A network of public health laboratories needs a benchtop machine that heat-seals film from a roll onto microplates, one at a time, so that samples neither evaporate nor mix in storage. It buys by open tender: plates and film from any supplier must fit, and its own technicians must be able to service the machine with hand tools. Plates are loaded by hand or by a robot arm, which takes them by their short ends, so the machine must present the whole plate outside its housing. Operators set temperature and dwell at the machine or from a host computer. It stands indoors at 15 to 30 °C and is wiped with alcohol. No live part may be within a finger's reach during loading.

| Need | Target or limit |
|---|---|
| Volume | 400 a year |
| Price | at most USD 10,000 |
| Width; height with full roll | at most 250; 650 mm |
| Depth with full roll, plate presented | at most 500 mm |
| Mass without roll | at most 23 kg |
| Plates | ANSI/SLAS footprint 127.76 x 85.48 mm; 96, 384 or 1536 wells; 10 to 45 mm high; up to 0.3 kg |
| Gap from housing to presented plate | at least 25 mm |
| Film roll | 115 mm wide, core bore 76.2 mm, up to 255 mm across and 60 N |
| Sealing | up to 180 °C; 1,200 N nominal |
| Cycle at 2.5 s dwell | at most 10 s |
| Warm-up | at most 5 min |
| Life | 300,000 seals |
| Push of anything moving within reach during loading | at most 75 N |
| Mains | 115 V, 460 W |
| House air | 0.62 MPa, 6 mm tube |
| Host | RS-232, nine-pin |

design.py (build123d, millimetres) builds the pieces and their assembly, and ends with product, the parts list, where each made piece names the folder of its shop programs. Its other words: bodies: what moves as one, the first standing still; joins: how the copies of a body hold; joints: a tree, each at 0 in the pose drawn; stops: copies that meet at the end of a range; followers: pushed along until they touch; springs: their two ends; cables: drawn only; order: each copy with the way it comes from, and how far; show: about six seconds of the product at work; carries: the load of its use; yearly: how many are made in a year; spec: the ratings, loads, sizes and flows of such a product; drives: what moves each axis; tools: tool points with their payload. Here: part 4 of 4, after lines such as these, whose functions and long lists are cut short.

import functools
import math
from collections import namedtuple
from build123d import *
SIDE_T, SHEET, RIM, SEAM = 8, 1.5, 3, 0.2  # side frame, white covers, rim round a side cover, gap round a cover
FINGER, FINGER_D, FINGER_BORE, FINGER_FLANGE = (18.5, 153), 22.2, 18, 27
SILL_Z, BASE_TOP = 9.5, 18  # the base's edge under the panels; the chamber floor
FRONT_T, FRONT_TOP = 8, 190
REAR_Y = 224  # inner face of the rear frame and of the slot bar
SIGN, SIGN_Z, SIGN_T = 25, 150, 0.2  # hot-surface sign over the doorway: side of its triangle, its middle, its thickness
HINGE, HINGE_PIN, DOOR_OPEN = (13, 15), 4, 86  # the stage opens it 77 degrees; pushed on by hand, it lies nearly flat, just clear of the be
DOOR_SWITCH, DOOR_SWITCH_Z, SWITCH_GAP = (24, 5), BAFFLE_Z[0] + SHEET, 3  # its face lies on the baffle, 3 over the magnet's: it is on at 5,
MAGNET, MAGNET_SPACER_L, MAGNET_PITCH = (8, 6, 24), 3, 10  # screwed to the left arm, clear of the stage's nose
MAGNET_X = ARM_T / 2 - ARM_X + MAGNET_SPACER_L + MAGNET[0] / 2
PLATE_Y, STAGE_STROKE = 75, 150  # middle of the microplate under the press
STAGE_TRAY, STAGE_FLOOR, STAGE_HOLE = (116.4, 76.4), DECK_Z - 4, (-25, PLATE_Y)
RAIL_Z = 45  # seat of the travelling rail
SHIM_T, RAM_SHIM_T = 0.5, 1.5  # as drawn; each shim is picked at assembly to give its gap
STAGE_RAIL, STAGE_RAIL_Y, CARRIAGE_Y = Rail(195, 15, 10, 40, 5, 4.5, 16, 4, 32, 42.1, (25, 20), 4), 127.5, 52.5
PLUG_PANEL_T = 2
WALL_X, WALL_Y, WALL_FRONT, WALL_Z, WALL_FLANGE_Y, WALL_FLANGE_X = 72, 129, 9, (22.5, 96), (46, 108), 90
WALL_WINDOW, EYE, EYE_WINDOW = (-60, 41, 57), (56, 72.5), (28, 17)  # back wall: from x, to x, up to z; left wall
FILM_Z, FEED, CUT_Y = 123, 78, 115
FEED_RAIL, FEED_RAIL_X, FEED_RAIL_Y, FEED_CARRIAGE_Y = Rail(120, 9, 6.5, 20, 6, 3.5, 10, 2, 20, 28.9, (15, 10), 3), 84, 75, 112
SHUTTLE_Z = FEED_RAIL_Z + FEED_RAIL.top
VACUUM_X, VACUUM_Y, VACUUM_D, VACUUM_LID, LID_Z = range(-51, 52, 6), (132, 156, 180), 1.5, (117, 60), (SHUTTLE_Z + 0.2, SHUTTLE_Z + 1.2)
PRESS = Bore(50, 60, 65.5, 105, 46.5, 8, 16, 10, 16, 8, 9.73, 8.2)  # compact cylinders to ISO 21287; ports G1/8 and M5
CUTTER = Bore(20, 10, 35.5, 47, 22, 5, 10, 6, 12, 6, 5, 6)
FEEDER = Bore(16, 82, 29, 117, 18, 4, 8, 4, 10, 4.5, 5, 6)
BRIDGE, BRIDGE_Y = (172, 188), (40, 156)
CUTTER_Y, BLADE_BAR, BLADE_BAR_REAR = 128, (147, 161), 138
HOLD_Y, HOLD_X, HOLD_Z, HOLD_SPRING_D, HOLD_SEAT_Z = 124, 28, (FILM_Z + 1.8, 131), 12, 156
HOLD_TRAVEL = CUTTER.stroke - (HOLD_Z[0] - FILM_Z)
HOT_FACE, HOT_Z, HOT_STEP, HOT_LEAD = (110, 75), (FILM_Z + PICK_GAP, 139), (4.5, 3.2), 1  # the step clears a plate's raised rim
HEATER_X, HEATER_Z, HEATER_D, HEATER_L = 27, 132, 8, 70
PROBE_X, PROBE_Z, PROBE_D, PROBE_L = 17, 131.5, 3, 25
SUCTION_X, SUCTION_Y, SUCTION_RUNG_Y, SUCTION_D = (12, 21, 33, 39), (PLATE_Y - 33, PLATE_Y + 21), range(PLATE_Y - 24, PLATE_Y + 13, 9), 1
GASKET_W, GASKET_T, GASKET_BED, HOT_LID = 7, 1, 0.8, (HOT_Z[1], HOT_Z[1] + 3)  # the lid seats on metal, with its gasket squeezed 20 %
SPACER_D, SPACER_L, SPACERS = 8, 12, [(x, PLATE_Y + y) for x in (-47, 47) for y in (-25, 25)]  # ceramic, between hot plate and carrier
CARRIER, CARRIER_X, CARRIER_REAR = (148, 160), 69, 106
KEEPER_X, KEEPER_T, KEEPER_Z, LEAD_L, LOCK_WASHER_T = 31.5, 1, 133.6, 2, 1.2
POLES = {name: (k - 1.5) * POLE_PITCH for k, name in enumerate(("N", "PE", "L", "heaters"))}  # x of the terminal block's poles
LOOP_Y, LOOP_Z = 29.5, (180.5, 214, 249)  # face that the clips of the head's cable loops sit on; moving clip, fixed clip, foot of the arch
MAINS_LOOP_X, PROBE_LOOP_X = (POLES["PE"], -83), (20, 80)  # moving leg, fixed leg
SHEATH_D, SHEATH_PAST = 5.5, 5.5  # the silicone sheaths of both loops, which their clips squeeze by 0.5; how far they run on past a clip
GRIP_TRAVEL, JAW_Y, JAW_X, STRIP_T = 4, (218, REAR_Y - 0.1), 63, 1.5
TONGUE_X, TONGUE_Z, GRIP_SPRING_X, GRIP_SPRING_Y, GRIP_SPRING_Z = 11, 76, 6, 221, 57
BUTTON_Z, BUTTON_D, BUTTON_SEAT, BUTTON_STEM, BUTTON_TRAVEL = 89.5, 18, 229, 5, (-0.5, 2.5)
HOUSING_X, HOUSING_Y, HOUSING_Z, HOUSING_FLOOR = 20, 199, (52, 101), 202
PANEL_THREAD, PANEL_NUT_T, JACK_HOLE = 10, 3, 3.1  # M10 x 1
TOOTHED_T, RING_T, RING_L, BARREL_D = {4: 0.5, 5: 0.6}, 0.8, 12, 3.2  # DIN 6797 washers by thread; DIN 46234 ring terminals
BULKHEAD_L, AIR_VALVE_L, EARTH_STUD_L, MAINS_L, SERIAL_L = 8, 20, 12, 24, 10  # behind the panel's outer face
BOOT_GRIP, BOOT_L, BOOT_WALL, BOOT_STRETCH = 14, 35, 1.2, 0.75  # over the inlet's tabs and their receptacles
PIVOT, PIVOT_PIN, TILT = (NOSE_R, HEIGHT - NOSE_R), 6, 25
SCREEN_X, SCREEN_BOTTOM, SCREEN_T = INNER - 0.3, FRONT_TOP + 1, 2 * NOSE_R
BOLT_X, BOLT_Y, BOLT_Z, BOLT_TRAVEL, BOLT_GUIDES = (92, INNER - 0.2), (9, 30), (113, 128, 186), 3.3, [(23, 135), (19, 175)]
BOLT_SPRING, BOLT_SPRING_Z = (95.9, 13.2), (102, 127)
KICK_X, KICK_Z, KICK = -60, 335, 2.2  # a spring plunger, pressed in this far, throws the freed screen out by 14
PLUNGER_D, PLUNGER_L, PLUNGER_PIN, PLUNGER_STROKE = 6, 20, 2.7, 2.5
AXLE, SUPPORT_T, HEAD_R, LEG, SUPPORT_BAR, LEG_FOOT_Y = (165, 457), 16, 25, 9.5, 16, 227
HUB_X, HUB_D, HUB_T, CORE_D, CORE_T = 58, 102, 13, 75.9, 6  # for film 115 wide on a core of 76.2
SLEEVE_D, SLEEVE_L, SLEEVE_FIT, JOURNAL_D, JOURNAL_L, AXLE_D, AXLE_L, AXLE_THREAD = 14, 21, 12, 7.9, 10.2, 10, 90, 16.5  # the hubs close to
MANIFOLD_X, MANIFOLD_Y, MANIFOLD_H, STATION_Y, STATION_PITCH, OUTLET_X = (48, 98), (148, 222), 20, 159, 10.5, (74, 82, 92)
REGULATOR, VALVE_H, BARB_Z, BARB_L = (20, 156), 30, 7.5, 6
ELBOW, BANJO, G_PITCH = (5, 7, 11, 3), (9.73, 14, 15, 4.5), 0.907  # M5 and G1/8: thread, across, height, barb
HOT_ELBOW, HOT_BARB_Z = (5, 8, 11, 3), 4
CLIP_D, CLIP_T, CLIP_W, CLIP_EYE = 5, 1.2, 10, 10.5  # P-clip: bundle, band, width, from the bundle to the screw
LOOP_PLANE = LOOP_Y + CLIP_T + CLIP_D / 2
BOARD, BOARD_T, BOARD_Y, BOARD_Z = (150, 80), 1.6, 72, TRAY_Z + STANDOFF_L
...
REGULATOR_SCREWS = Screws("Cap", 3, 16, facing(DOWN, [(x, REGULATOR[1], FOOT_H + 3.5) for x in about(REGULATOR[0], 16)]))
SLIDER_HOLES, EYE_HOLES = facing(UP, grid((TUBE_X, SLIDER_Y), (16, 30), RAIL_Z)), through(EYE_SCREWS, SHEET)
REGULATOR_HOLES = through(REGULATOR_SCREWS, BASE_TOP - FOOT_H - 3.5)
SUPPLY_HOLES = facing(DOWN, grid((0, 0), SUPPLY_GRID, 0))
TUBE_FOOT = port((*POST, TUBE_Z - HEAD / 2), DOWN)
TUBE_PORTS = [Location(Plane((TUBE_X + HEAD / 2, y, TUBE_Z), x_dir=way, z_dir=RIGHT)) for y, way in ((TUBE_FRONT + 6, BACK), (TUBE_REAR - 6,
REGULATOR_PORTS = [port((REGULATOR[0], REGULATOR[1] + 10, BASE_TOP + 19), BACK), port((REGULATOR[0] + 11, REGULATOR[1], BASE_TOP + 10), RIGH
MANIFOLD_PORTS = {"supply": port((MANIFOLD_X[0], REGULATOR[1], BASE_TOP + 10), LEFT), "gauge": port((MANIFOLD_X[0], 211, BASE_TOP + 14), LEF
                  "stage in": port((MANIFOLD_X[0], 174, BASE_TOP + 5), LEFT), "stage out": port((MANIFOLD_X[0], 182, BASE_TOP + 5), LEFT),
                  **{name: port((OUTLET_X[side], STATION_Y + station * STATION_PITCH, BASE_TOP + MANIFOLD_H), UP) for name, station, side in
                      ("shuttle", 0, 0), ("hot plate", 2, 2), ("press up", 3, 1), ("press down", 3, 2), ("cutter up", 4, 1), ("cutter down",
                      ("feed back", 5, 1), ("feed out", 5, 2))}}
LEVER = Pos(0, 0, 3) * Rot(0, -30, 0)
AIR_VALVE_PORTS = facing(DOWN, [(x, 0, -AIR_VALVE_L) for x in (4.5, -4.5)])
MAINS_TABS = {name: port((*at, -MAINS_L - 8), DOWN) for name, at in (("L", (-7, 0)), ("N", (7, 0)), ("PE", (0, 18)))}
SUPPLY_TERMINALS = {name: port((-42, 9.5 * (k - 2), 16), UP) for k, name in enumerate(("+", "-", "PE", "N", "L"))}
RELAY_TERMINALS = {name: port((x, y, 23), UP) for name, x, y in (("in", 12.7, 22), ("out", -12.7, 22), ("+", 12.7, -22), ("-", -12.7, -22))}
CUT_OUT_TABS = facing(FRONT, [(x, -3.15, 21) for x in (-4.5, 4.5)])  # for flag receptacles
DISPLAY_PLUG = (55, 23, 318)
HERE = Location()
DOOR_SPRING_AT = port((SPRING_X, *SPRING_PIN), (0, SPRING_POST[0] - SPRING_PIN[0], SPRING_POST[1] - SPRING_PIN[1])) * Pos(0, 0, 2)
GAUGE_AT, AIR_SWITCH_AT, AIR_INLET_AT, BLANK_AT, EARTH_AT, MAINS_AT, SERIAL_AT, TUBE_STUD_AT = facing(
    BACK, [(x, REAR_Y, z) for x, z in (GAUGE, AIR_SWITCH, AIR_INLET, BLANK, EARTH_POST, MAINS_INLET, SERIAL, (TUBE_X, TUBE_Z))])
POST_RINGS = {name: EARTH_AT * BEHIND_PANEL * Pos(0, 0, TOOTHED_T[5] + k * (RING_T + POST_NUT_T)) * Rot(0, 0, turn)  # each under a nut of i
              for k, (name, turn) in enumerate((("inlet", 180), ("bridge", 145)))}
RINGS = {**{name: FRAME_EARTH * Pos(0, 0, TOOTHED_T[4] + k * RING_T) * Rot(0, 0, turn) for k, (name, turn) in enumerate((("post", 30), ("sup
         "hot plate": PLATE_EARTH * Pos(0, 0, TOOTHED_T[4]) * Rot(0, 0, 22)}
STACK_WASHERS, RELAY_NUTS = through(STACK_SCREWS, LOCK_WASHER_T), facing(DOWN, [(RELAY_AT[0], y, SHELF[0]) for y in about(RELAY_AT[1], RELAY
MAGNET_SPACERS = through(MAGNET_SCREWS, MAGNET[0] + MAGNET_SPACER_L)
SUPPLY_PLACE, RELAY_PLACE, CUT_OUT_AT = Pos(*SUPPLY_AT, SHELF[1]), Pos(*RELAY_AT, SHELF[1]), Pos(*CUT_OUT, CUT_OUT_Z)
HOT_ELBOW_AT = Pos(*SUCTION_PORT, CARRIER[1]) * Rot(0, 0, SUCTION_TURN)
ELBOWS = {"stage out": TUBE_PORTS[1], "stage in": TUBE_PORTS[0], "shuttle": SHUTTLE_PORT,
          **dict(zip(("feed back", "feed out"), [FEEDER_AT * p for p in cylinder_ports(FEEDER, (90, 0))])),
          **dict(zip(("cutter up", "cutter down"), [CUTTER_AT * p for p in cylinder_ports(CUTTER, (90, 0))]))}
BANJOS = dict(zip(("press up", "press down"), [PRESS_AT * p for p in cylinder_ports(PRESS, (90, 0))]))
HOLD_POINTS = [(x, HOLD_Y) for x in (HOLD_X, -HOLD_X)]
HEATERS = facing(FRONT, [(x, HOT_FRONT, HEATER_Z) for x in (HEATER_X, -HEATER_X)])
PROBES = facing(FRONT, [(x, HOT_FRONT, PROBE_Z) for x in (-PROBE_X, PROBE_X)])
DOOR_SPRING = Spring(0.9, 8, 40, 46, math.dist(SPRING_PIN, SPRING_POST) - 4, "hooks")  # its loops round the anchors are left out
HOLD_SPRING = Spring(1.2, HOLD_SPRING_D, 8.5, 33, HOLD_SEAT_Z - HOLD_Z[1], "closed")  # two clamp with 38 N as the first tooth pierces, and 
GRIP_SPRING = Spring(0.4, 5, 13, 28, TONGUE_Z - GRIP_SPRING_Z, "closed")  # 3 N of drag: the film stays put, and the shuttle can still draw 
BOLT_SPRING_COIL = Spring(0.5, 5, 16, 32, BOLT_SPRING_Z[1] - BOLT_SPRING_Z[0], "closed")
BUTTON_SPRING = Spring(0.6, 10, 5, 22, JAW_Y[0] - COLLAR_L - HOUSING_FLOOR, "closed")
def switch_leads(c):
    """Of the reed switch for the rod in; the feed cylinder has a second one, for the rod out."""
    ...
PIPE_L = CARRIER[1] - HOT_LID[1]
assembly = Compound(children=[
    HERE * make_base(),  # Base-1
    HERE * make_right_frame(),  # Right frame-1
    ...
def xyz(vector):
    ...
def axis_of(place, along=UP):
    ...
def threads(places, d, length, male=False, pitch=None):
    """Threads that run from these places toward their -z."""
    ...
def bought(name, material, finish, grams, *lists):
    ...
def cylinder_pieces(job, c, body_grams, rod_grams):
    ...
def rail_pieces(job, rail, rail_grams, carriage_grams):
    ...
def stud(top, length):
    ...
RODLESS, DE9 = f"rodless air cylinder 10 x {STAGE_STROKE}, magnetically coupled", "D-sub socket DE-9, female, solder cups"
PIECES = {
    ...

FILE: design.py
    "Hot spacer": bought(f"steatite ceramic spacer {SPACER_D} x 4.3 x {SPACER_L}, ends ground", "ceramic", "white ceramic", 1.2),
    "Vacuum pipe": bought(f"extension fitting M5 male to M5 female, {PIPE_L} long", "stainless steel", "stainless steel", 5,
                          threads([HERE], 5, HOT_LID[1] - HOT_LID[0], male=True), threads([Pos(0, 0, PIPE_L)], 5, 4.5)),
    "Panel nut": bought("panel nut M10 x 1", "brass", "nickel", 2.3, threads([Pos(0, 0, PANEL_NUT_T)], PANEL_THREAD, PANEL_NUT_T, pitch=1)),
    "Jack screw": bought("D-sub jack screw, M3 stud", "brass", "nickel", 0.9, threads([HERE], 3, 6, male=True)),
    "Blanking plug": bought("hole plug 13 mm, flat head 16.5", "pa66", "black plastic", 0.7),
    "Finger ring": bought(f"snap bushing for a {FINGER_D} mm hole, 1.5 mm panel", "pa66", "black plastic", 0.8),
    "Hot sign": bought(f"hot-surface warning label ISO 7010 W017, triangle {SIGN}, self-adhesive laminated polyester", "plastic", "yellow plastic", 0.1),
    "Press shim": bought(f"shim ring 10 x 16 x {RAM_SHIM_T}, steel, DIN 988", "steel", "steel", 1.4),
    "Cutter shim": bought(f"shim ring 6 x 12 x {RAM_SHIM_T}, steel, DIN 988", "steel", "steel", 1),
    "Magnet spacer": bought(f"round spacer 6 x 3.2 x {MAGNET_SPACER_L}, aluminium", "aluminium", "aluminium", 0.16),
    "Lock washer": bought("spring lock washer M4, DIN 7980, square section, 4.1 x 7 x 1.2", "zinc steel", "zinc steel", 0.2),
    "Cable clip": bought("nylon P-clip 5 mm, 10 wide, M4, black, heat-stabilised for 120 C", "pa6", "black plastic", 0.6),
    "Press bush": bought("flanged linear ball bush 12 x 21 x 30, steel cage, for 120 C", "bearing steel", "ground steel", 76),
    "Cutter bush": bought("flanged linear ball bush 8 x 15 x 24", "bearing steel", "ground steel", 37),
    **rail_pieces("Stage", STAGE_RAIL, 207, 59), **rail_pieces("Feed", FEED_RAIL, 46, 16),
    **cylinder_pieces("Press", PRESS, 780, 230), **cylinder_pieces("Cutter", CUTTER, 135, 24), **cylinder_pieces("Feed", FEEDER, 185, 42),
    "Stage cylinder": bought(RODLESS, "stainless steel", "stainless steel", 75, threads([TUBE_FOOT], POST_SCREW.d, 6), threads(TUBE_PORTS, 5, 4.5),
                             threads([TUBE_STUD_AT * Pos(0, 0, 7)], PANEL_THREAD, 9, male=True, pitch=1)),
    "Stage slider": bought(RODLESS, "aluminium", "aluminium", 55, threads(SLIDER_HOLES, 3, 6)),
    "Elbow": bought("swivel elbow M5 for 4 mm tube", "brass", "nickel", 4, threads([HERE], 5, 3.5, male=True)),
    "Hot elbow": bought("all-metal banjo elbow M5, barb for 4 mm tube, stainless, copper sealing washers, for 260 C", "stainless steel", "stainless steel", 4.5,
                        threads([HERE], 5, 3.5, male=True)),
    "Banjo": bought("swivel elbow G1/8 for 6 mm tube", "brass", "nickel", 18, threads([HERE], BANJO[0], 6.8, male=True, pitch=G_PITCH)),
    "Valve manifold": bought("valve manifold 24 V 8 W: three 5/2 valves and a 5/3 valve with vented centre, exhaust throttles, two vacuum ejectors of 12 l/min, "
                             "blow-off valve, pilot check, pressure and vacuum sensors", "aluminium", "aluminium", 480),
    "Regulator": bought("miniature air regulator 0.1 to 0.7 MPa", "aluminium", "black plastic", 45, threads(REGULATOR_HOLES, 3, 8)),
    "Gauge": bought("miniature pressure gauge 24 mm, 1 MPa", "brass", "white plastic", 18, stud(0, BULKHEAD_L)),
    "Air inlet": bought("panel quick coupling for 6 mm air tube", "brass", "nickel", 17, stud(0, BULKHEAD_L)),
    "Air valve": bought("3/2 toggle air valve, detented", "brass", "nickel", 38, stud(5, 5 + PLUG_PANEL_T)),
    "Air lever": bought("lever cap for toggle valve", "pvc", "black plastic", 0.5),
    "Mains inlet": bought("IEC appliance inlet with switch and fuse 5 A, C14, snap-in, 2 mm", "pa6", "black plastic", 30),
    "Inlet boot": bought("insulating push-on boot for the IEC inlet module, TPE, V0", "TPE", "black rubber", 14),
    "Earth post": bought("earthing stud M5", "brass", "nickel", 6, threads([HERE], 5, EARTH_STUD_L, male=True)),
    "Post washer": bought("toothed lock washer DIN 6797 A5.3", "steel", "zinc steel", 0.2),
    "Earth washer": bought("toothed lock washer DIN 6797 A4.3", "stainless steel", "stainless steel", 0.1),
    "Post terminal": bought("bare ring terminal 1 mm2, M5, DIN 46234", "copper", "nickel", 0.7),
    "Earth terminal": bought("bare ring terminal 1 mm2, M4, DIN 46234", "copper", "nickel", 0.6),
    "Serial shell": bought(DE9, "steel", "nickel", 5), "Serial contacts": bought(DE9, "pbt", "black plastic", 2),
    "Power supply": bought("enclosed power supply 24 V 50 W, 2.2 A, 99 x 82 x 30", "aluminium", "aluminium", 230, threads(SUPPLY_HOLES, 3, 5)),
    "Heater relay": bought("zero-crossing solid-state heater relay 240 V AC 10 A, input 24 V DC", "plastic, potted", "black plastic", 103),
    "Heater": bought(f"cartridge heater {HEATER_D} x {HEATER_L}, 115 V 220 W, glass-fibre leads for 350 C", "stainless steel", "stainless steel", 19),
    "Thermocouple": bought(f"sheathed thermocouple type K, {PROBE_D} x {PROBE_L}, flexing PFA lead of 19 x 0.1 strands", "stainless steel", "stainless steel", 1.5),
    "Cut-out": bought("ceramic one-shot thermal cut-out, 230 C, opens when hot and stays open, 10 A", "ceramic", "white ceramic", 7.9),
    "Terminal block": bought("ceramic terminal block, 4 poles, 250 V 10 A", "ceramic", "white ceramic", 20),
    "Stage switch": bought("inductive proximity switch 24 V, block type, NPN open collector", "pbt", "black plastic", 9),
    "Plate sensor": bought("reflective photoelectric sensor 24 V, NPN open collector", "pbt", "#3a1418 plastic", 16, threads(EYE_HOLES, 3, 6)),
    "Door switch": bought("coded magnetic safety switch, two reed channels, 24 V 0.4 A, on at 5 mm, off at 10 mm", "pa6", "black plastic", 4),
    "Door magnet": bought("coded magnet actuator 24 x 8 x 6, two screw holes, for the safety switch", "magnet", "black plastic", 4),
    "Display": bought("colour touch display module 5.7 inch, 5 V 2 W, serial", "glass", "#101014 plastic", 260)}
PIECES["Hub sleeve"]["threads"] = threads([port((0, 0, -CORE_T - SLEEVE_L), DOWN)], AXLE_D, AXLE_THREAD)


def copies(*names):
    """"Hub" is Hub-1; ("Hub", 2) is both copies; a set of screws is all of its own."""
    return [copy for name in names for copy in (
        name.names if isinstance(name, Screws) else [f"{name[0]}-{k + 1}" for k in range(name[1])] if isinstance(name, tuple) else
        [name if name[-1].isdigit() else f"{name}-1"])]


def elbow(name):
    return f"Elbow-{list(ELBOWS).index(name) + 1}"


def clips(*names):
    return [f"Cable clip-{list(ALL_CLIPS).index(name) + 1}" for name in names]


BODIES = {
    "frame": copies("Base"),
    "stage": copies("Stage", "Stage support", ("Stage pin", 2), "Right nose", "Left nose", "Stage rail", "Drive plate", "Stage slider",
                    ("Stage cushion", 4), ("Drive screw", 4), NOSE_SCREWS, RAIL_SCREWS, RAIL_TAIL_SCREWS),
    "door": copies("Door", ("Door arm", 2), ("Door bush", 2), "Door magnet", ("Magnet spacer", 2), "Spring anchor-1", DOOR_SCREWS, MAGNET_SCREWS),
    "shuttle": copies("Shuttle", "Shuttle lid", "Feed screw", "Feed lug", ("Feed carriage", 2), "Feed piston", elbow("shuttle"),
                      "Lock nut-3", SHUTTLE_SCREWS, LUG_SCREWS, OUT_STOP),
    "cutter": copies("Blade", "Blade bar", ("Cutter rod", 2), "Cutter ram", "Cutter shim", "Cutter piston", BLADE_SCREWS, CUTTER_ROD_SCREWS, CUTTER_RAM_SCREW),
    "hold-down": copies("Hold-down", "Hold-down pad", ("Hold-down screw", 2)),
    "press head": copies("Hot plate", "Hot lid", "Hot gasket", ("Hot spacer", 4), "Vacuum pipe", "Carrier", "Heater keeper", ("Heater", 2), ("Thermocouple", 2),
                         "Cut-out", "Cut-out cover", "Terminal block", "Head cover", *clips(*HEAD_CLIPS), ("Press rod", 2), "Float screw", "Press ram", "Press piston",
                         "Hot elbow", "Press shim", ("Lock washer", 4), "Earth washer-2", "Earth terminal-4", STACK_SCREWS, HOT_LID_SCREWS, KEEPER_SCREWS,
                         CUT_OUT_SCREWS, HOOD_SCREWS, TERMINAL_SCREWS, HEAD_COVER_SCREWS, HEAD_CLIP_SCREWS, PRESS_ROD_SCREW, PRESS_RAM_SCREW, PLATE_EARTH_SCREW),
    "jaw": copies("Jaw", "Jaw strip", "Red button", RED_SCREWS),
    "release button": copies("Release button", "Latch collar", COLLAR_SCREW),
    "screen": copies("Screen frame", "Screen panel", "Right cheek", "Left cheek", "Display", "Display gasket", ("Pivot bush", 2),
                     SCREEN_PANEL_SCREWS, CHEEK_SCREWS, DISPLAY_SCREWS),
    "plunger pin": copies("Plunger pin"),
    "latch": copies("Latch bolt"),
    "reel": copies(("Hub", 2), ("Hub sleeve", 2), "Axle")}

*FRAME_DOWEL_COPIES, RIGHT_PIVOT, LEFT_PIVOT = copies(("Dowel", len(FRAME_DOWELS + PIVOT_PINS)))
DOWEL_COPIES = dict(zip(FRAME_DOWEL_COPIES + copies(("Deck dowel", len(DECK_DOWELS))), DOWELS))
JOINS = [
    *[[copy, f"{dowel.plate}-1", "press"] for copy, dowel in DOWEL_COPIES.items()], [RIGHT_PIVOT, "Right frame-1", "press"], [LEFT_PIVOT, "Left frame-1", "press"],
    *[[f"{inner}-{k}", f"{outer}-{k}", "press"] for k in (1, 2) for inner, outer in (("Door bush", "Door arm"), ("Hinge pin", "Hinge block"), ("Hub sleeve", "Hub"))],
    *[[f"{inner}-{k}", f"{outer}-1", "press"] for k in (1, 2) for inner, outer in (("Stage pin", "Stage support"), ("Pivot bush", "Screen frame"),
                                                                                ("Edge pin", "Slot bar"), ("Clip post", "Guard"))],
    *[[standoff, "Board tray-1", "press"] for standoff in copies(("Standoff", 4))],
    *[[nut, "Shelf-1", "press"] for nut in copies(("Clinch nut", 2))], ["Air lever-1", "Air valve-1", "press"], ["Inlet boot-1", "Mains inlet-1", "press"],
    ["Mains inlet-1", "Connection panel-1", "snap"], ["Blanking plug-1", "Connection panel-1", "snap"], ["Finger ring-1", "Right cover-1", "snap"],
    ["Shuttle lid-1", "Shuttle-1", "glue"], ["Jaw strip-1", "Jaw-1", "glue"],
    ["Hold-down pad-1", "Hold-down-1", "glue"], ["Display gasket-1", "Screen frame-1", "glue"], ["Hot sign-1", "Front panel-1", "glue"],
    *[join for cushion in copies(("Stage cushion", 4)) for join in ([cushion, "Stage support-1", "glue"], ["Stage-1", cushion, "rests"])]]


def joint(name, kind, moves, at, axis, limits, on="frame", **more):
    return {"name": name, "type": kind, "on": on, "moves": moves, "at": list(at), "axis": list(axis), **({"range": list(limits)} if limits else {}), **more}


JOINTS = [
    joint("stage", "slide", "stage", (0, CARRIAGE_Y, RAIL_Z), FRONT, (0, STAGE_STROKE)),
    joint("door", "hinge", "door", (0, *HINGE), RIGHT, (0, DOOR_OPEN)),
    joint("feed", "slide", "shuttle", (0, FEED_CARRIAGE_Y, SHUTTLE_Z), FRONT, (0, FEED)),
    joint("cutter", "slide", "cutter", (0, CUTTER_Y, BRIDGE[0]), DOWN, (0, CUTTER.stroke), after={"feed": FEED}),
    joint("hold-down", "slide", "hold-down", (0, HOLD_Y, BLADE_BAR[1]), UP, (0, HOLD_TRAVEL), on="cutter"),
    joint("press", "slide", "press head", (0, PLATE_Y, BRIDGE[0]), DOWN, (0, PRESS.stroke)),
    joint("gripper", "slide", "jaw", (0, GRIP_SPRING_Y, BUTTON_Z), DOWN, (0, GRIP_TRAVEL)),
    joint("release", "slide", "release button", (0, REAR_Y, BUTTON_Z), BACK, BUTTON_TRAVEL, after={"gripper": GRIP_TRAVEL}),
    joint("latch", "slide", "latch", (BOLT_X[0], *FINGER), DOWN, (0, BOLT_TRAVEL)),
    joint("screen", "hinge", "screen", (0, *PIVOT), LEFT, (0, TILT), after={"latch": BOLT_TRAVEL}, holds_by=["Latch bolt-1", "Right cheek-1"]),
    joint("plunger", "slide", "plunger pin", (KICK_X, SCREEN_T, KICK_Z), FRONT, (KICK - PLUNGER_STROKE, KICK)),
    joint("reel", "hinge", "reel", (0, *AXLE), LEFT, None, lifts_off=True)]
STOP_PAIRS = [
    ("stage", 0, "Stage slider", "Stage cylinder"), ("stage", STAGE_STROKE, "Stage slider", "Stage cylinder"), ("door", 0, "Door", "Front frame"),
    ("feed", 0, "Shuttle", FEED_STOPS.names[0]), ("feed", FEED, OUT_STOP.names[0], "Front frame"),
    *[(name, at, f"{name.title()} piston", f"{name.title()} cylinder") for name, c in (("cutter", CUTTER), ("press", PRESS)) for at in (0, c.stroke)],
    ("hold-down", 0, "Hold-down screw", "Blade bar"), ("gripper", 0, "Jaw strip", "Slot bar"), ("gripper", GRIP_TRAVEL, "Jaw", "Gripper housing"),
    ("release", BUTTON_TRAVEL[0], "Release button", "Rear frame"), ("release", BUTTON_TRAVEL[1], "Latch collar", "Jaw"),
    ("latch", 0, "Latch bolt", "Latch screw"), ("latch", BOLT_TRAVEL, "Latch bolt", "Latch screw"),
    ("screen", 0, "Right cheek", "Latch bolt"), ("screen", TILT, "Right cheek", "Latch bolt")]


def spring(copy, place, size, first, second):
    return {"copy": copy, "from": [first, xyz(place.position)], "to": [second, xyz((place * Pos(0, 0, size.fitted)).position)]}


SPRINGS = [
    spring("Door spring-1", DOOR_SPRING_AT, DOOR_SPRING, "door", "frame"),
    *[spring(f"Hold-down spring-{k + 1}", Pos(*at, HOLD_Z[1]), HOLD_SPRING, "hold-down", "cutter") for k, at in enumerate(HOLD_POINTS)],
    *[spring(f"Gripper spring-{k + 1}", Pos(x, GRIP_SPRING_Y, GRIP_SPRING_Z), GRIP_SPRING, "frame", "jaw") for k, x in enumerate((GRIP_SPRING_X, -GRIP_SPRING_X))],
    spring("Button spring-1", port((0, HOUSING_FLOOR, BUTTON_Z), BACK), BUTTON_SPRING, "frame", "release button"),
    spring("Latch spring-1", Pos(*BOLT_SPRING, BOLT_SPRING_Z[0]), BOLT_SPRING_COIL, "frame", "latch")]

AIR = 0.62  # MPa
VACUUM = 0.6


def air_drive(name, parts, bore, speed):
    push = AIR * math.pi * bore ** 2 / 4
    return {"joint": name, "by": copies(*parts), "rated": round(0.8 * push), "peak": round(push), "speed": speed}


DRIVES = [air_drive("stage", ("Stage cylinder", "Stage slider"), 10, 150), air_drive("feed", ("Feed cylinder", "Feed piston"), FEEDER.bore, 100),
          air_drive("cutter", ("Cutter cylinder", "Cutter piston"), CUTTER.bore, 50), air_drive("press", ("Press cylinder", "Press piston"), PRESS.bore, 100)]


# ---------------------------------------------------------------- order of assembly
def put(way, travel, *names, **more):
    return {"put": copies(*names), "from": xyz(way), "travel": travel, **more}


def fit(way, travel, group):
    return {"put": [f"@{group}"], "from": xyz(way), "travel": travel}


def swing_in(group, *path):
    return {"put": [f"@{group}"], "path": [list(move) for move in path]}


def aside(name, *steps):
    return {"group": name, "steps": list(steps)}


def first(*names):
    return {"put": copies(*names)}


def drive(*sets, only=None, **more):
    """One step for each set of screws and each side that they come from."""
    steps = []
    for s in sets:
        ways = [tuple(xyz(axis_of(place))) for place in s.places]
        for way in dict.fromkeys(ways):
            if only in (None, way):
                steps.append({"put": [name for name, w in zip(s.names, ways) if w == way], "from": list(way), "travel": s.length + 2, **more})
    return steps


def screw_in(places, names):
    return [put(axis_of(place), 10, name) for place, name in zip(places, names)]


def elbows(*names):
    return screw_in([ELBOWS[name] for name in names], map(elbow, names))


def dowels(plate):
    return [put((s, 0, 0), DOWEL_L, *[copy for copy, dowel in DOWEL_COPIES.items() if (dowel.plate, dowel.side) == (plate, s)]) for s in (1, -1)]


FRAME_SCREWS = BASE_SCREWS, REAR_FRAME_SCREWS
COVERED_RAIL_SCREWS = [name for name, place in zip(FEED_RAIL_SCREWS.names, FEED_RAIL_SCREWS.places) if place.position.Y > FEED_CARRIAGE_Y - FEED_RAIL.pitch]
OPEN_RAIL_SCREWS = [name for name in FEED_RAIL_SCREWS.names if name not in COVERED_RAIL_SCREWS]

ORDER = [
    first("Base"), *dowels("Base"), put(DOWN, 10, ("Foot", 4)), *drive(FOOT_SCREWS),
    put(UP, 5, ("Anvil shim", 2)), put(UP, 30, ("Anvil", 2), ("Stage switch", 2), "Valve manifold", "Regulator", "Pedestal", "Cylinder post"),
    *drive(ANVIL_SCREWS, SWITCH_SCREWS, MANIFOLD_SCREWS, REGULATOR_SCREWS), put(UP, 10, "Spring anchor-2"),
    *[step for k, way in ((1, RIGHT), (2, LEFT)) for step in (
        aside(f"hinge block {k}", first(f"Hinge block-{k}"), put(-Vector(way), 20, f"Hinge pin-{k}")),
        aside(f"hinge {k}", first(f"Door arm-{k}"), put(way, 8, f"Door bush-{k}"), fit(way, 10, f"hinge block {k}"),
              *([put(LEFT, 10, "Spring anchor-1")] if k == 1 else [put(RIGHT, 5, ("Magnet spacer", 2)), put(RIGHT, 5, "Door magnet"), *drive(MAGNET_SCREWS)])),
        fit(UP, 40, f"hinge {k}"))],
    *drive(HINGE_SCREWS), put(UP, 20, "Door spring"),

    aside("jaw", first("Jaw"), put(UP, 5, "Jaw strip"), put(BACK, 5, "Red button"), *drive(RED_SCREWS)),
    aside("connection panel", first("Connection panel"), put(BACK, 40, "Gauge", "Air inlet", "Blanking plug", "Earth post", "Mains inlet"),
          put(BACK, 15, "Serial shell", "Serial contacts"), put(BACK, 10, ("Jack screw", 2)), put(FRONT, 15, "Post washer", ("Jack nut", 2)),
          put(FRONT, 15, "Post terminal-1"), put(FRONT, 20, "Panel nut-1", "Panel nut-2", "Earth nut-1"),
          put(FRONT, 15, "Post terminal-2"), put(FRONT, 15, "Earth nut-2"), put(FRONT, 15, "Air valve"), put(BACK, 15, "Panel nut-3"),
          put(axis_of(AIR_SWITCH_AT * LEVER), 5, "Air lever"), put(FRONT, BOOT_L, "Inlet boot")),
    aside("gripper housing", first("Gripper housing"), put(BACK, 25, ("Gripper spring", 2), "Button spring")),
    aside("rear wall", first("Rear frame"), fit(FRONT, 25, "jaw"), put(BACK, 20, "Release button"), put(FRONT, 10, "Latch collar"), *drive(COLLAR_SCREW),
          fit(FRONT, 30, "gripper housing"), *drive(HOUSING_SCREWS), fit(FRONT, 25, "connection panel"), *drive(PLUG_PANEL_SCREWS)),

    aside("stage support", first("Stage support"), put(UP, 15, ("Stage pin", 2), ("Stage cushion", 4)), put(RIGHT, 15, "Right nose"), put(LEFT, 15, "Left nose"),
          *drive(NOSE_SCREWS)),
    aside("stage guide", first("Stage rail", "Stage carriage"), fit(UP, 20, "stage support"), put(UP, 10, "Drive plate"),
          *drive(RAIL_SCREWS, aside={"Stage carriage-1": [0, 75, 0]}), *drive(RAIL_TAIL_SCREWS)),
    aside("stage cylinder", first("Stage cylinder", "Stage slider"), *elbows("stage in", "stage out")),
    fit(UP, 30, "stage cylinder"), *drive(POST_SCREW), fit(UP, 40, "stage guide"), *drive(PEDESTAL_SCREWS), put(UP, 14, ("Drive screw", 4)),
    fit(BACK, 60, "rear wall"), *drive(REAR_SILL_SCREWS), put(BACK, 12, "Panel nut-4"),
    put(UP, 20, "Stage"), put(UP, 120, "Chamber wall"), *drive(WALL_SCREWS), put(LEFT, 10, "Plate sensor"), *drive(EYE_SCREWS),

    aside("shuttle", first("Shuttle"), put(DOWN, 5, "Shuttle lid"), *elbows("shuttle")),
    aside("deck", first("Deck"), *dowels("Deck"), *[put(UP, 15, f"Feed rail-{k}", f"Feed carriage-{k}") for k in (1, 2)],
          put(UP, 12, *OPEN_RAIL_SCREWS), put(UP, 12, *COVERED_RAIL_SCREWS, aside={carriage: [0, -FEED, 0] for carriage in copies(("Feed carriage", 2))}),
          put(UP, 25, ("Feed stop", 2), "Shuttle rest"), *drive(STOP_SCREWS, REST_SCREWS), fit(UP, 15, "shuttle"), *drive(SHUTTLE_SCREWS, FEED_STOPS),
          put(BACK, 8, ("Lock nut", 2)), put(UP, 30, "Feed lug"), *drive(LUG_SCREWS, OUT_STOP), put(BACK, 8, "Lock nut-3")),

    # what spans the machine goes into the left frame with its dowels; the right frame closes the box
    aside("left wall", first("Left frame"), put(RIGHT, 10, *clips("mains", "left sensors")), *drive(CLIP_SCREWS, only=RIGHT)),
    fit(LEFT, 20, "left wall"), *drive(*FRAME_SCREWS, only=LEFT), swing_in("deck", (11, 0, 0), (0, 0, 280)), *drive(DECK_SCREWS, only=LEFT),
    aside("slot bar", first("Slot bar"), put(DOWN, 10, ("Edge pin", 2))),
    aside("feed cylinder", first("Feed cylinder", "Feed piston"), *elbows("feed back", "feed out"), fit(BACK, 20, "slot bar"), *drive(FEEDER_SCREWS)),
    swing_in("feed cylinder", (0, 0, 7), (0, 140, 0)), *drive(SLOT_BAR_SCREWS, only=LEFT), put(FRONT, 20, "Feed screw"),

    aside("cutter head", first("Blade bar"), put(FRONT, 5, "Blade"), *drive(BLADE_SCREWS), put(UP, 5, ("Cutter rod", 2)), *drive(CUTTER_ROD_SCREWS)),
    aside("hold-down", first("Hold-down"), put(DOWN, 5, "Hold-down pad")),
    aside("carrier", first("Carrier"), put(UP, 5, ("Press rod", 2)), *drive(PRESS_ROD_SCREW), put(DOWN, 20, "Float screw"), put(FRONT, 5, "Terminal block"),
          *drive(TERMINAL_SCREWS), put(UP, 10, ("Lock washer", 4), "Cut-out cover"), *drive(HOOD_SCREWS)),
    aside("head cover", first("Head cover"), put(BACK, 10, *clips(*HEAD_CLIPS)), *drive(HEAD_CLIP_SCREWS)),
    aside("hot plate", first("Hot plate"), put(FRONT, 75, ("Heater", 2), ("Thermocouple", 2)), put(FRONT, 5, "Heater keeper"), *drive(KEEPER_SCREWS),
          put(FRONT, 5, "Earth washer-2"), put(FRONT, 5, "Earth terminal-4"), *drive(PLATE_EARTH_SCREW),
          put(UP, 5, "Cut-out"), *drive(CUT_OUT_SCREWS), put(UP, 25, "Hot gasket"), put(UP, 25, "Hot lid"), *drive(HOT_LID_SCREWS),
          put(UP, 10, ("Hot spacer", 4), "Vacuum pipe"), put(UP, 10, "Hot elbow")),
    aside("press cylinder", first("Press cylinder", "Press piston"), *screw_in(BANJOS.values(), copies(("Banjo", 2)))),
    aside("bridge", first("Bridge"), *dowels("Bridge"), put(UP, 5, "Earth washer-1", *clips("press loop")), *[put(UP, 5, ring) for ring in copies(("Earth terminal", 3))],
          *drive(FRAME_EARTH_SCREW, CLIP_SCREWS, only=UP), put(DOWN, 30, ("Press bush", 2), ("Cutter bush", 2)), *drive(PRESS_BUSH_SCREWS, CUTTER_BUSH_SCREWS),
          fit(UP, 15, "press cylinder"), put(UP, 15, "Cutter cylinder", "Cutter piston"), *drive(PRESS_SCREWS, CUTTER_SCREWS),
          put(DOWN, 25, "Press shim", "Cutter shim"), put(DOWN, 25, "Press ram", "Cutter ram"),
          fit(DOWN, 50, "cutter head"), *drive(CUTTER_RAM_SCREW), put(DOWN, 30, ("Hold-down spring", 2)), fit(DOWN, 10, "hold-down"),
          put(UP, 70, ("Hold-down screw", 2)), *elbows("cutter up", "cutter down"),
          fit(DOWN, 105, "carrier"), *drive(PRESS_RAM_SCREW), fit(DOWN, 30, "hot plate"), put(UP, 60, STACK_SCREWS),
          fit(FRONT, 25, "head cover"), *drive(HEAD_COVER_SCREWS)),
    swing_in("bridge", (11, 0, 0), (0, 0, 240)), *drive(BRIDGE_SCREWS, only=LEFT),

    aside("guard", first("Guard"), put(FRONT, 6, ("Clip post", 2)), put(BACK, 10, *clips(*GUARD_CLIPS)), *drive(GUARD_CLIP_SCREWS)),
    aside("front wall", first("Front frame"), put(BACK, 5, "Baffle"), put(BACK, 25, "Door switch"), fit(BACK, 5, "guard"),
          *drive(BAFFLE_SCREWS, DOOR_SWITCH_SCREWS, GUARD_SCREWS)),
    fit(FRONT, 40, "front wall"), *drive(FRONT_SILL_SCREWS, FRONT_FRAME_SCREWS),
    aside("right wall", first("Right frame"), put(LEFT, 10, "Latch bolt", *clips("valves", "right sensors")),
          put(LEFT, 16, ("Latch screw", 2)), *drive(CLIP_SCREWS, only=LEFT), put(DOWN, 16, "Latch spring")),
    fit(RIGHT, 20, "right wall"), *drive(*FRAME_SCREWS, DECK_SCREWS, SLOT_BAR_SCREWS, BRIDGE_SCREWS, only=RIGHT),
    put(FRONT, 15, "Door"), *drive(DOOR_SCREWS),
    aside("shelf", first("Shelf"), put(DOWN, 5, ("Clinch nut", 2)), put(UP, 10, "Power supply", "Heater relay"), *drive(SUPPLY_SCREWS, RELAY_SCREWS)),
    fit(UP, 180, "shelf"), *drive(SHELF_SCREWS),
    aside("tray", first("Board tray"), put(DOWN, 12, ("Standoff", 4))), fit(UP, 70, "tray"), *drive(TRAY_SCREWS),
    put(UP, 60, "Controller board"), *drive(BOARD_SCREWS),
    aside("screen", first("Screen frame"), put(RIGHT, 12, "Pivot bush-1", "Right cheek"), put(LEFT, 12, "Pivot bush-2", "Left cheek"), *drive(CHEEK_SCREWS),
          put(BACK, 25, "Display gasket"), put(BACK, 25, "Display"), *drive(DISPLAY_SCREWS), put(FRONT, 5, "Screen panel"), *drive(SCREEN_PANEL_SCREWS)),
    fit(UP, 180, "screen"), put(RIGHT, 20, RIGHT_PIVOT), put(LEFT, 20, LEFT_PIVOT),
    aside("top bar", first("Top bar"), put(DOWN, 5, "Plunger block"), *drive(KICK_SCREWS)), fit(UP, 30, "top bar"), *drive(TOP_BAR_SCREWS),
    put(BACK, 40, "Plunger body", "Plunger pin"),

    put(FRONT, 5, "Front panel"), put(BACK, 5, "Rear panel"), put((0, 1, 1), 160, "Top cover"), put(RIGHT, 5, "Right cover"), put(LEFT, 5, "Left cover"),
    *drive(FRONT_PANEL_SCREWS, REAR_PANEL_SCREWS, TOP_SCREWS, HEM_SCREWS, SIDE_COVER_SCREWS), put(RIGHT, 10, "Finger ring"),
    put(FRONT, 5, "Hot sign"),
    *[step for k, way in ((1, LEFT), (2, RIGHT)) for step in (
        aside(f"support {k}", first(f"Roll support-{k}"), put(way, 15, f"Roll seat-{k}"), *drive(SEAT_SCREWS, only=way)), fit(UP, 40, f"support {k}"))],
    *drive(SUPPORT_SCREWS),
    put((0, -math.cos(LEG_LEAN), -math.sin(LEG_LEAN)), 20, "Cross beam"), *drive(BEAM_SCREWS),
    *[aside(f"hub {k}", first(f"Hub-{k}"), put(way, 32, f"Hub sleeve-{k}")) for k, way in ((1, LEFT), (2, RIGHT))],
    aside("reel", first("Axle"), fit(RIGHT, 16, "hub 1"), fit(LEFT, 16, "hub 2")), fit(UP, 80, "reel")]

# ---------------------------------------------------------------- tubes and cables
BEND = 3.5  # radius, in diameters


def cable(d, finish, start, runs, corners, end, body="frame", moving=0):
    """From one port to another by straights and arcs; a corner is (x, y, z), or (x, y, z, radius) if it has a radius of its own.

    runs: from each port to its nearest corner; the start and the first corners move with body.
    """
    radii = {Vector(*c[:3]): c[3] for c in map(tuple, corners) if len(c) > 3}
    points = [start.position, (start * Pos(0, 0, runs[0])).position, *[Vector(*tuple(c)[:3]) for c in corners], (end * Pos(0, 0, runs[1])).position, end.position]
    points = [p for k, p in enumerate(points) if k == 0 or (p - points[k - 1]).length > 0.01]
    ways = [(b - a).normalized() for a, b in zip(points, points[1:])]
    marks = [[body, xyz(points[0]), xyz(ways[0])]]
    for k, (corner, before, after) in enumerate(zip(points[1:], ways, ways[1:])):
        if (back := radii.get(corner, BEND * d) * math.tan(math.radians(before.get_angle(after)) / 2)) > 0.01:
            on = body if k < moving else "frame"
            marks += [[on, xyz(corner - before * back), xyz(before)], [on, xyz(corner + after * back), xyz(after)]]
    return {"d": d, "finish": finish, "through": [*marks, ["frame" if moving < len(ways) else body, xyz(points[-1]), xyz(ways[-1])]]}


def tip(place):
    return place * Pos(0, 0, BARB_L)


def barb(name):
    place, (_, across, _, _) = (ELBOWS[name], ELBOW) if name in ELBOWS else (BANJOS[name], BANJO)
    return place * port((across / 2 + BARB_L, 0, BARB_Z), RIGHT)


def outlet(name):
    return tip(MANIFOLD_PORTS[name])


def behind(place, depth):
    return place * port((0, 0, -depth), DOWN)


def plug(name, dy=0):
    x, y, _ = BOARD_PLUGS[name]
    return Pos(x, BOARD_Y + y + dy, BOARD_Z + BOARD_T)


def contact(name, number):
    """One pole of a plug at the board's side."""
    return plug(name, (number - (BOARD_PLUGS[name][2] + 1) / 2) * PLUG_PITCH[PLUG_SERIES[name]])


def supply(name, dx=0):
    return SUPPLY_PLACE * SUPPLY_TERMINALS[name] * Pos(dx, 0, 0)


def relay(name):
    return RELAY_PLACE * RELAY_TERMINALS[name]


def pole(name, way, y):
    return port((POLES[name], y, CARRIER[way == UP]), way)


def lead(place, dx=0):
    return place * Pos(dx, 0, LEAD_L)


def crimp(ring):
    return ring * port((0, RING_L, BARREL_D / 2 + 0.1), BACK)


def held(clip, d, degrees, before, after):
    """Two corners on a line through a clip, for a cable that lies against its band at this angle."""
    x, z = polar((0, CLIP_D / 2 + CLIP_T), (CLIP_D - d) / 2, degrees)
    return [(CLIPS[clip] * Pos(x, y, z)).position for y in (before, after)]


def arch(legs, out=0):
    """The two corners of a loop that stands free between guard and cylinder, and rolls down its fixed leg as the head sinks."""
    radius = abs(legs[1] - legs[0]) / 2 + out
    return [(sum(legs) / 2 + math.copysign(radius, x - sum(legs) / 2), LOOP_PLANE, LOOP_Z[2] + radius, radius - 0.5) for x in legs]


HEAD_SHEATH, HEAD_SLEEVE, GUARD_SLEEVE = (port((x, LOOP_PLANE, clip - CLIP_W / 2 - SHEATH_PAST), UP) for x, clip in (
    (MAINS_LOOP_X[0], LOOP_Z[0]), (PROBE_LOOP_X[0], LOOP_Z[0]), (PROBE_LOOP_X[1], LOOP_Z[1])))
REAR_SHEATH = CLIPS["press loop"] * port((0, -14, CLIP_T + CLIP_D / 2), BACK)
FLEX_WAY = [*arch(MAINS_LOOP_X), (MAINS_LOOP_X[1], LOOP_PLANE, REAR_SHEATH.position.Z, 3.2 * SHEATH_D)]


def core(name, finish, near, far, run, corners, end):
    """From its pole on the head, through the sheath, and on to its terminal. near, far: where it lies in the two ends of the sheath."""
    start, radius, lift = pole(name, UP, 31), 4.8, 2.6 if name == "PE" else 4.7
    rises, enters, leaves = ((place * Pos(*at)).position for place, at in ((start, (0, 0, lift)), (HEAD_SHEATH, (*near, -lift)), (REAR_SHEATH, (*far, -5))))
    return cable(1.6, finish, start, (0, run), [(*rises, radius), (*enters, radius), *FLEX_WAY, leaves, *corners], end, "press head", 2)


def probe_lead(k, out, near, far, run):
    """From its probe in the hot plate, through the sleeve beside the other one, and on to its plug. near, far: its corners before and after."""
    enters, leaves = (HEAD_SLEEVE * Pos(-out, 0, -6.5)).position, (GUARD_SLEEVE * Pos(out, 0, out - 7.5)).position
    return cable(2, PROBE_WIRE, lead(PROBES[k]), (12.3, run), [*near, (*enters, 6), *arch(PROBE_LOOP_X, out), (*leaves, 6), *far], plug(f"probe {k + 1}"),
                 "press head", len(near) + 2)


TUBE, VACUUM_TUBE, SIGNAL, PROBE_WIRE, HOT_WIRE, FLEX = "blue plastic", "clear silicone", "grey plastic", "yellow plastic", "white fabric", "black silicone"
LIVE, NEUTRAL, EARTH, PLUS, MINUS = "brown plastic", "blue plastic", "green-yellow plastic", "red plastic", "black plastic"

# Rails
#   115 V AC, 4 A     inlet with 5 A fuse and two-pole switch -> power supply (0.2 A), and relay -> cut-out -> two heaters (3.8 A); cores of 0.75 mm2.
#                     A boot covers the inlet's tabs, and the wires from it are double-insulated. A flexing cable with PFA cores in a silicone sheath goes
#                     to the head, squeezed in clips at both ends of its loop; wires on the hot plate are nickel in glass fibre, under the head's two covers
#   earth             inlet -> post on the connection panel, under a nut of its own; post -> screw on the bridge -> terminal block -> screw on the hot plate;
#                     the power supply hangs on the bridge's screw. Threads and screw seats are masked, so frames and covers are bonded by their screws
#   24 V DC, 2.2 A    power supply -> board, plug "supply", fused 1.5 A: valves 0.33 A, sensors 0.05 A, relay input 0.012 A, 5 V converter 0.15 A
#   5 V, 1 A          converter on the board -> display 0.4 A, and the 3.3 V regulator for controller, thermocouple converters and RS-232
#   air, 0.62 MPa     inlet -> toggle valve -> regulator -> manifold -> gauge, four cylinders and two ejectors
# Outputs             stage, cutter, press and blow-off valves, both coils of the feed's 5/3 valve and both ejectors: a BSS138 each, plug "valves";
#                     heater relay: a BSS138, plug "relay"
# Inputs              pressure and vacuum sensors: plug "valves"; "stage in", "stage out", "plate": three-wire sensors; "feed home", "feed out", "cutter", "press":
#                     reed switches; "door": a twin lead for each channel of the safety switch; "display": UART; "serial": RS-232 to the DE-9 socket;
#                     "probe 1", "probe 2": a MAX31855 each. Their leads loop in one silicone sleeve, which the clips squeeze onto them; it rolls at R 30
# Interlock           on the board, whatever the controller does: with the door open, one channel holds the switches of feed, cutter and press off and the
#                     other takes their 24 V away; the controller reads both, and stops if they differ. The cutter is held off unless the shuttle is out, the press
#                     unless it is home, and the shuttle's return unless the knife is up. With both its coils off, the feed is vented and stays where it is
# The machine has no brakes, encoders, fan or stop button: the rear switch drops every valve, and the toggle valve vents the air.
CABLES = [
    cable(6, TUBE, behind(AIR_INLET_AT, BULKHEAD_L + BARB_L), (44, 32), [], tip(AIR_SWITCH_AT * AIR_VALVE_PORTS[0])),
    cable(6, TUBE, tip(AIR_SWITCH_AT * AIR_VALVE_PORTS[1]), (11, 24), [(-84.5, 150, 80), (-30, 150, 80), (20, 150, 85), (20, 194, 85)], tip(REGULATOR_PORTS[0])),
    cable(6, TUBE, tip(REGULATOR_PORTS[1]), (0, 0), [], outlet("supply")),
    cable(4, TUBE, behind(GAUGE_AT, BULKHEAD_L + BARB_L), (16, 15), [(-10, 190, 92), (26, 190, 92), (26, 211, 70)], outlet("gauge")),
    cable(4, TUBE, barb("stage in"), (149.5, 40), [], outlet("stage in")),
    cable(4, TUBE, barb("stage out"), (20, 30), [], outlet("stage out")),
    cable(4, TUBE, barb("feed back"), (78, 121), [], outlet("feed back")),
    cable(4, TUBE, barb("feed out"), (40, 132), [], outlet("feed out")),
    cable(4, TUBE, barb("cutter up"), (15, 110), [(70, 128, 218), (70, 201, 218), (82, 201, 190)], outlet("cutter up")),
    cable(4, TUBE, barb("cutter down"), (68, 188), [], outlet("cutter down")),
    cable(6, TUBE, barb("press up"), (36, 196), [(44, 160, 245)], outlet("press up")),
    cable(6, TUBE, barb("press down"), (19, 144), [], outlet("press down")),
    cable(4, VACUUM_TUBE, barb("shuttle"), (39, 52), [(69, 219, 88)], outlet("shuttle"), "shuttle", 0),
    cable(4, VACUUM_TUBE, HOT_ELBOW_AT * port((HOT_ELBOW[1] / 2 + BARB_L, 0, HOT_BARB_Z), RIGHT), (14.5, 149),
          [(59.5, 36, 266), (88, 60, 266), (88, 60, 215)], outlet("hot plate"), "press head", 1),
    cable(5, SIGNAL, port((MANIFOLD_X[0] + 16, STATION_Y + STATION_PITCH, BASE_TOP + MANIFOLD_H + VALVE_H + 3), RIGHT), (32, 19),
          [*held("valves", 5, 90, 19, -12), (101, 119, 274), (83, 117, 323)], plug("valves")),
    cable(2.5, SIGNAL, STAGE_SWITCHES[1] * port((0, -6, 9), FRONT), (12, 14),
          [(33, 197, 31), (40, 186, 76), (98, 186, 76), *held("right sensors", 2.5, 0, 14, -67), (89, 69, 264), (87, 65, 325)], plug("stage in")),
    cable(2.5, SIGNAL, STAGE_SWITCHES[0] * port((0, 6, 9), BACK), (42, 16),
          [(32, 139, 30), (36, 150, 79), (50, 184, 79), (98, 183.5, 79), *held("right sensors", 2.5, 180, 14, -18), (83, 46, 282), (89, 49, 322)], plug("stage out")),
    cable(2.5, SIGNAL, port((-WALL_X - SHEET - 6, EYE[0] + 23, EYE[1]), BACK), (60, 17),
          [(-98, 169, 75), (-97, 167, 124), *held("left sensors", 2.5, 210, -20, 22), (-88, 84, 261), (-88, 64, 322)], plug("plate")),
    cable(2.2, SIGNAL, behind(SERIAL_AT, SERIAL_L), (13, 20),
          [(-96, 184, 31), (-99, 173, 123), *held("left sensors", 2.2, 340, -20, 41), (-93, 76, 287), (-92, 77, 317)], plug("serial")),
    *[cable(2.2, SIGNAL, port((MAGNET_X - 12, FRONT_T + SHEET + 2.5, DOOR_SWITCH_Z + 3.5 + s), LEFT), (11 - s, 15),
            [(-67 + s, 12, 163), (-68 + s, 33, 164 + s), (-92 + s, 33, 166 + s), (-92 + s, 33, 235), (-91, 51 + 2 * s, 275), (-91, 51 + 2 * s, 320)], plug("door", 2 * s))
      for s in (1.25, -1.25)],
    cable(2, SIGNAL, FEEDER_AT * switch_leads(FEEDER)[0], (16, 14),
          [(-94, 171, 126), *held("left sensors", 2, 90, -30, 39), (-58, 123, 298), (-52, 121, 319)], plug("feed home")),
    cable(2, SIGNAL, FEEDER_AT * switch_leads(FEEDER)[1], (10, 14),
          [(-97.5, 147, 126.7), (-97.5, 158.5, 150), (-97.5, 158.5, 194), (-97.5, 138, 203), (-72, 128, 225), (-63, 122, 298), (-61.5, 121, 319)], plug("feed out")),
    cable(2, SIGNAL, PRESS_AT * switch_leads(PRESS)[0], (14, 14), [(-42, 122, 245), (-42, 122, 319)], plug("press")),

    cable(2, SIGNAL, CUTTER_AT * switch_leads(CUTTER)[0], (10, 14), [(-34, 134, 195), (-32, 122, 260), (-32, 122, 319)], plug("cutter")),
    cable(SHEATH_D, FLEX, HEAD_SLEEVE, (0, 0), arch(PROBE_LOOP_X), GUARD_SLEEVE, "press head", 0),
    probe_lead(0, -1, [(-PROBE_X, 18.7, 166.5), (25, 18.7, 166.5, 6)],
               [(94, 33, 194.5), (94, 36, 296), (76, 29, 296), (34, 29, 296), (34, 29, 318), (-30, 29, 318)], 13),
    probe_lead(1, 1, [(PROBE_X, 18.7, 163.5)], [(94, 30, 197), (94, 30, 299), (80, 29, 299), (37, 29, 299), (37, 29, 321), (-10, 29, 321)], 17),
    cable(3, SIGNAL, port(DISPLAY_PLUG, BACK), (38, 28), [(20, 62, 333)], plug("display"), "screen", 0),
    cable(1.8, PLUS, supply("+"), (30, 23), [(-82, 126, 280), (-82, 95, 290), (-82, 95, 327.5)], contact("supply", 1)),
    cable(1.8, MINUS, supply("-"), (32, 23), [(-82, 130, 284), (-82, 99, 294), (-82, 99, 327.5)], contact("supply", 2)),
    cable(1.4, PLUS, relay("+"), (16, 14), [(-80, 110, 262), (-82, 85, 280), (-82, 85, 319)], contact("relay", 1)),
    cable(1.4, MINUS, relay("-"), (16, 14), [(-84, 112, 264), (-82, 89, 284), (-82, 89, 319)], contact("relay", 2)),
    cable(2.2, LIVE, MAINS_AT * MAINS_TABS["L"], (21, 22), [(-94, 171, 78), (-95, 176, 98), (-97, 199, 110), *held("mains", 2.2, 330, -48, 43)], supply("L", 1.3)),
    cable(2.2, NEUTRAL, MAINS_AT * MAINS_TABS["N"], (21, 20), [(-92, 173, 85), (-91, 182, 95), (-91, 194, 100), *held("mains", 2.2, 90, -43, 35)], supply("N", 1.3)),
    cable(2.2, EARTH, MAINS_AT * MAINS_TABS["PE"], (21, 10), [(-66, 173, 26), (-54, 196, 23)], crimp(POST_RINGS["inlet"])),
    cable(2.2, EARTH, crimp(POST_RINGS["bridge"]), (10, 12),
          [(-70, 196, 32), (-98, 191, 32), (-98, 187, 60), (-98, 186, 105), *held("mains", 2.2, 210, -48, 16), (-92.2, 178, 198), (-92.2, 152, 198)], crimp(RINGS["post"])),
    cable(2.2, EARTH, supply("PE"), (12, 12), [(-40, 178, 219), (-40, 142, 216), (-55, 140, 194)], crimp(RINGS["supply"])),
    cable(2.2, LIVE, supply("L", -1.3), (16, 9), [], relay("in")),
    cable(SHEATH_D, FLEX, HEAD_SHEATH, (0, 0), FLEX_WAY, REAR_SHEATH, "press head", 0),
    core("L", LIVE, (1, -0.6), (-1, 0.6), 10, [(-68, 98, 194), (-68, 132, 203), (-71, 179, 224)], relay("out")),
    core("N", NEUTRAL, (-1, -0.6), (0, -1.1), 14, [(-48, 125, 207), (-43, 150, 223)], supply("N", -1.3)),
    core("PE", EARTH, (0, 1.1), (1, 0.6), 6, [], crimp(RINGS["press loop"])),
    cable(1.6, EARTH, crimp(RINGS["hot plate"]), (0, 0), [], pole("PE", DOWN, 29.8), "press head", 9),
    cable(1.4, HOT_WIRE, CUT_OUT_AT * CUT_OUT_TABS[0], (3, 5), [(35.5, 62.5, 161.7), (23, 61.5, 161.7), (12, 48, 161.7), (12, 36, 161.7), (9.5, 31, 165)], pole("L", UP, 24), "press head", 9),
    cable(1.4, HOT_WIRE, CUT_OUT_AT * CUT_OUT_TABS[1], (3, 5), [(44.5, 60, 161.7), (25, 59, 161.7), (15, 46, 161.7), (15, 37, 161.7), (15, 32.5, 165)], pole("heaters", UP, 25), "press head", 9),
    cable(1.4, HOT_WIRE, lead(HEATERS[0], -1.2), (5.5, 6), [], pole("heaters", DOWN, 26.5), "press head", 9),
    cable(1.4, HOT_WIRE, lead(HEATERS[0], 1.2), (8.5, 6), [(12, 22, 139)], pole("N", DOWN, 23), "press head", 9),
    cable(1.4, HOT_WIRE, lead(HEATERS[1], 1.2), (5.5, 6), [], pole("N", DOWN, 26.5), "press head", 9),
    cable(1.4, HOT_WIRE, lead(HEATERS[1], -1.2), (8.5, 6), [(-12, 24, 137)], pole("heaters", DOWN, 24), "press head", 9)]

product = {
    "name": "Thermal microplate sealer", "yearly": 400, "pieces": PIECES, "bodies": BODIES, "joins": JOINS, "joints": JOINTS,
    "stops": [{"joint": name, "at": at, "between": copies(*pair)} for name, at, *pair in STOP_PAIRS],
    "followers": [{"joint": "door", "between": ["Door arm-1", "Right nose-1"], "toward": -1},
                  {"joint": "hold-down", "between": ["Hold-down pad-1", "Shuttle-1"], "toward": -1},
                  {"joint": "plunger", "between": ["Plunger pin-1", "Screen frame-1"], "toward": 1}],
    "springs": SPRINGS, "drives": DRIVES, "cables": CABLES, "order": ORDER,
    "tools": [{"on": "Stage-1", "at": [0, PLATE_Y, STAGE_FLOOR], "payload_kg": 0.3}],
    "carries": [{"on": ["Hub-1", "Hub-2"], "newtons": 60}],
    "show": [{"move": {"stage": STAGE_STROKE}, "seconds": 1.2}, {"move": {"stage": 0}, "seconds": 1.2},
             {"move": {"feed": FEED, "reel": 60}, "seconds": 0.8},
             {"move": {"cutter": CUTTER.stroke}, "seconds": 0.3}, {"move": {"cutter": 0}, "seconds": 0.3}, {"move": {"feed": 0}, "seconds": 0.8},
             {"move": {"press": 46}, "seconds": 0.6}, {"move": {"press": 0}, "seconds": 0.6},
             {"move": {"stage": STAGE_STROKE}, "seconds": 1.2}, {"move": {"stage": 0}, "seconds": 1.2}],
    "spec": {"grams": 20000, "volts": 115, "watts": 460, "hot": {"Heater-1": 200, "Heater-2": 200},
             "loads": [{"on": "Stage-1", "newtons": DRIVES[-1]["peak"], "way": list(DOWN), "at": [0, PLATE_Y, STAGE_FLOOR]}],
             "flows": [{"of": "air", "bar": VACUUM, "bore": 1, "in": [VACUUM_X[0], VACUUM_Y[0], FILM_Z - 1], "out": xyz(ELBOWS["shuttle"].position)},
                       {"of": "air", "bar": VACUUM, "bore": 1, "in": [-SUCTION_X[-1], SUCTION_Y[1], HOT_Z[0] + 4], "out": xyz(HOT_ELBOW_AT.position)}]}}
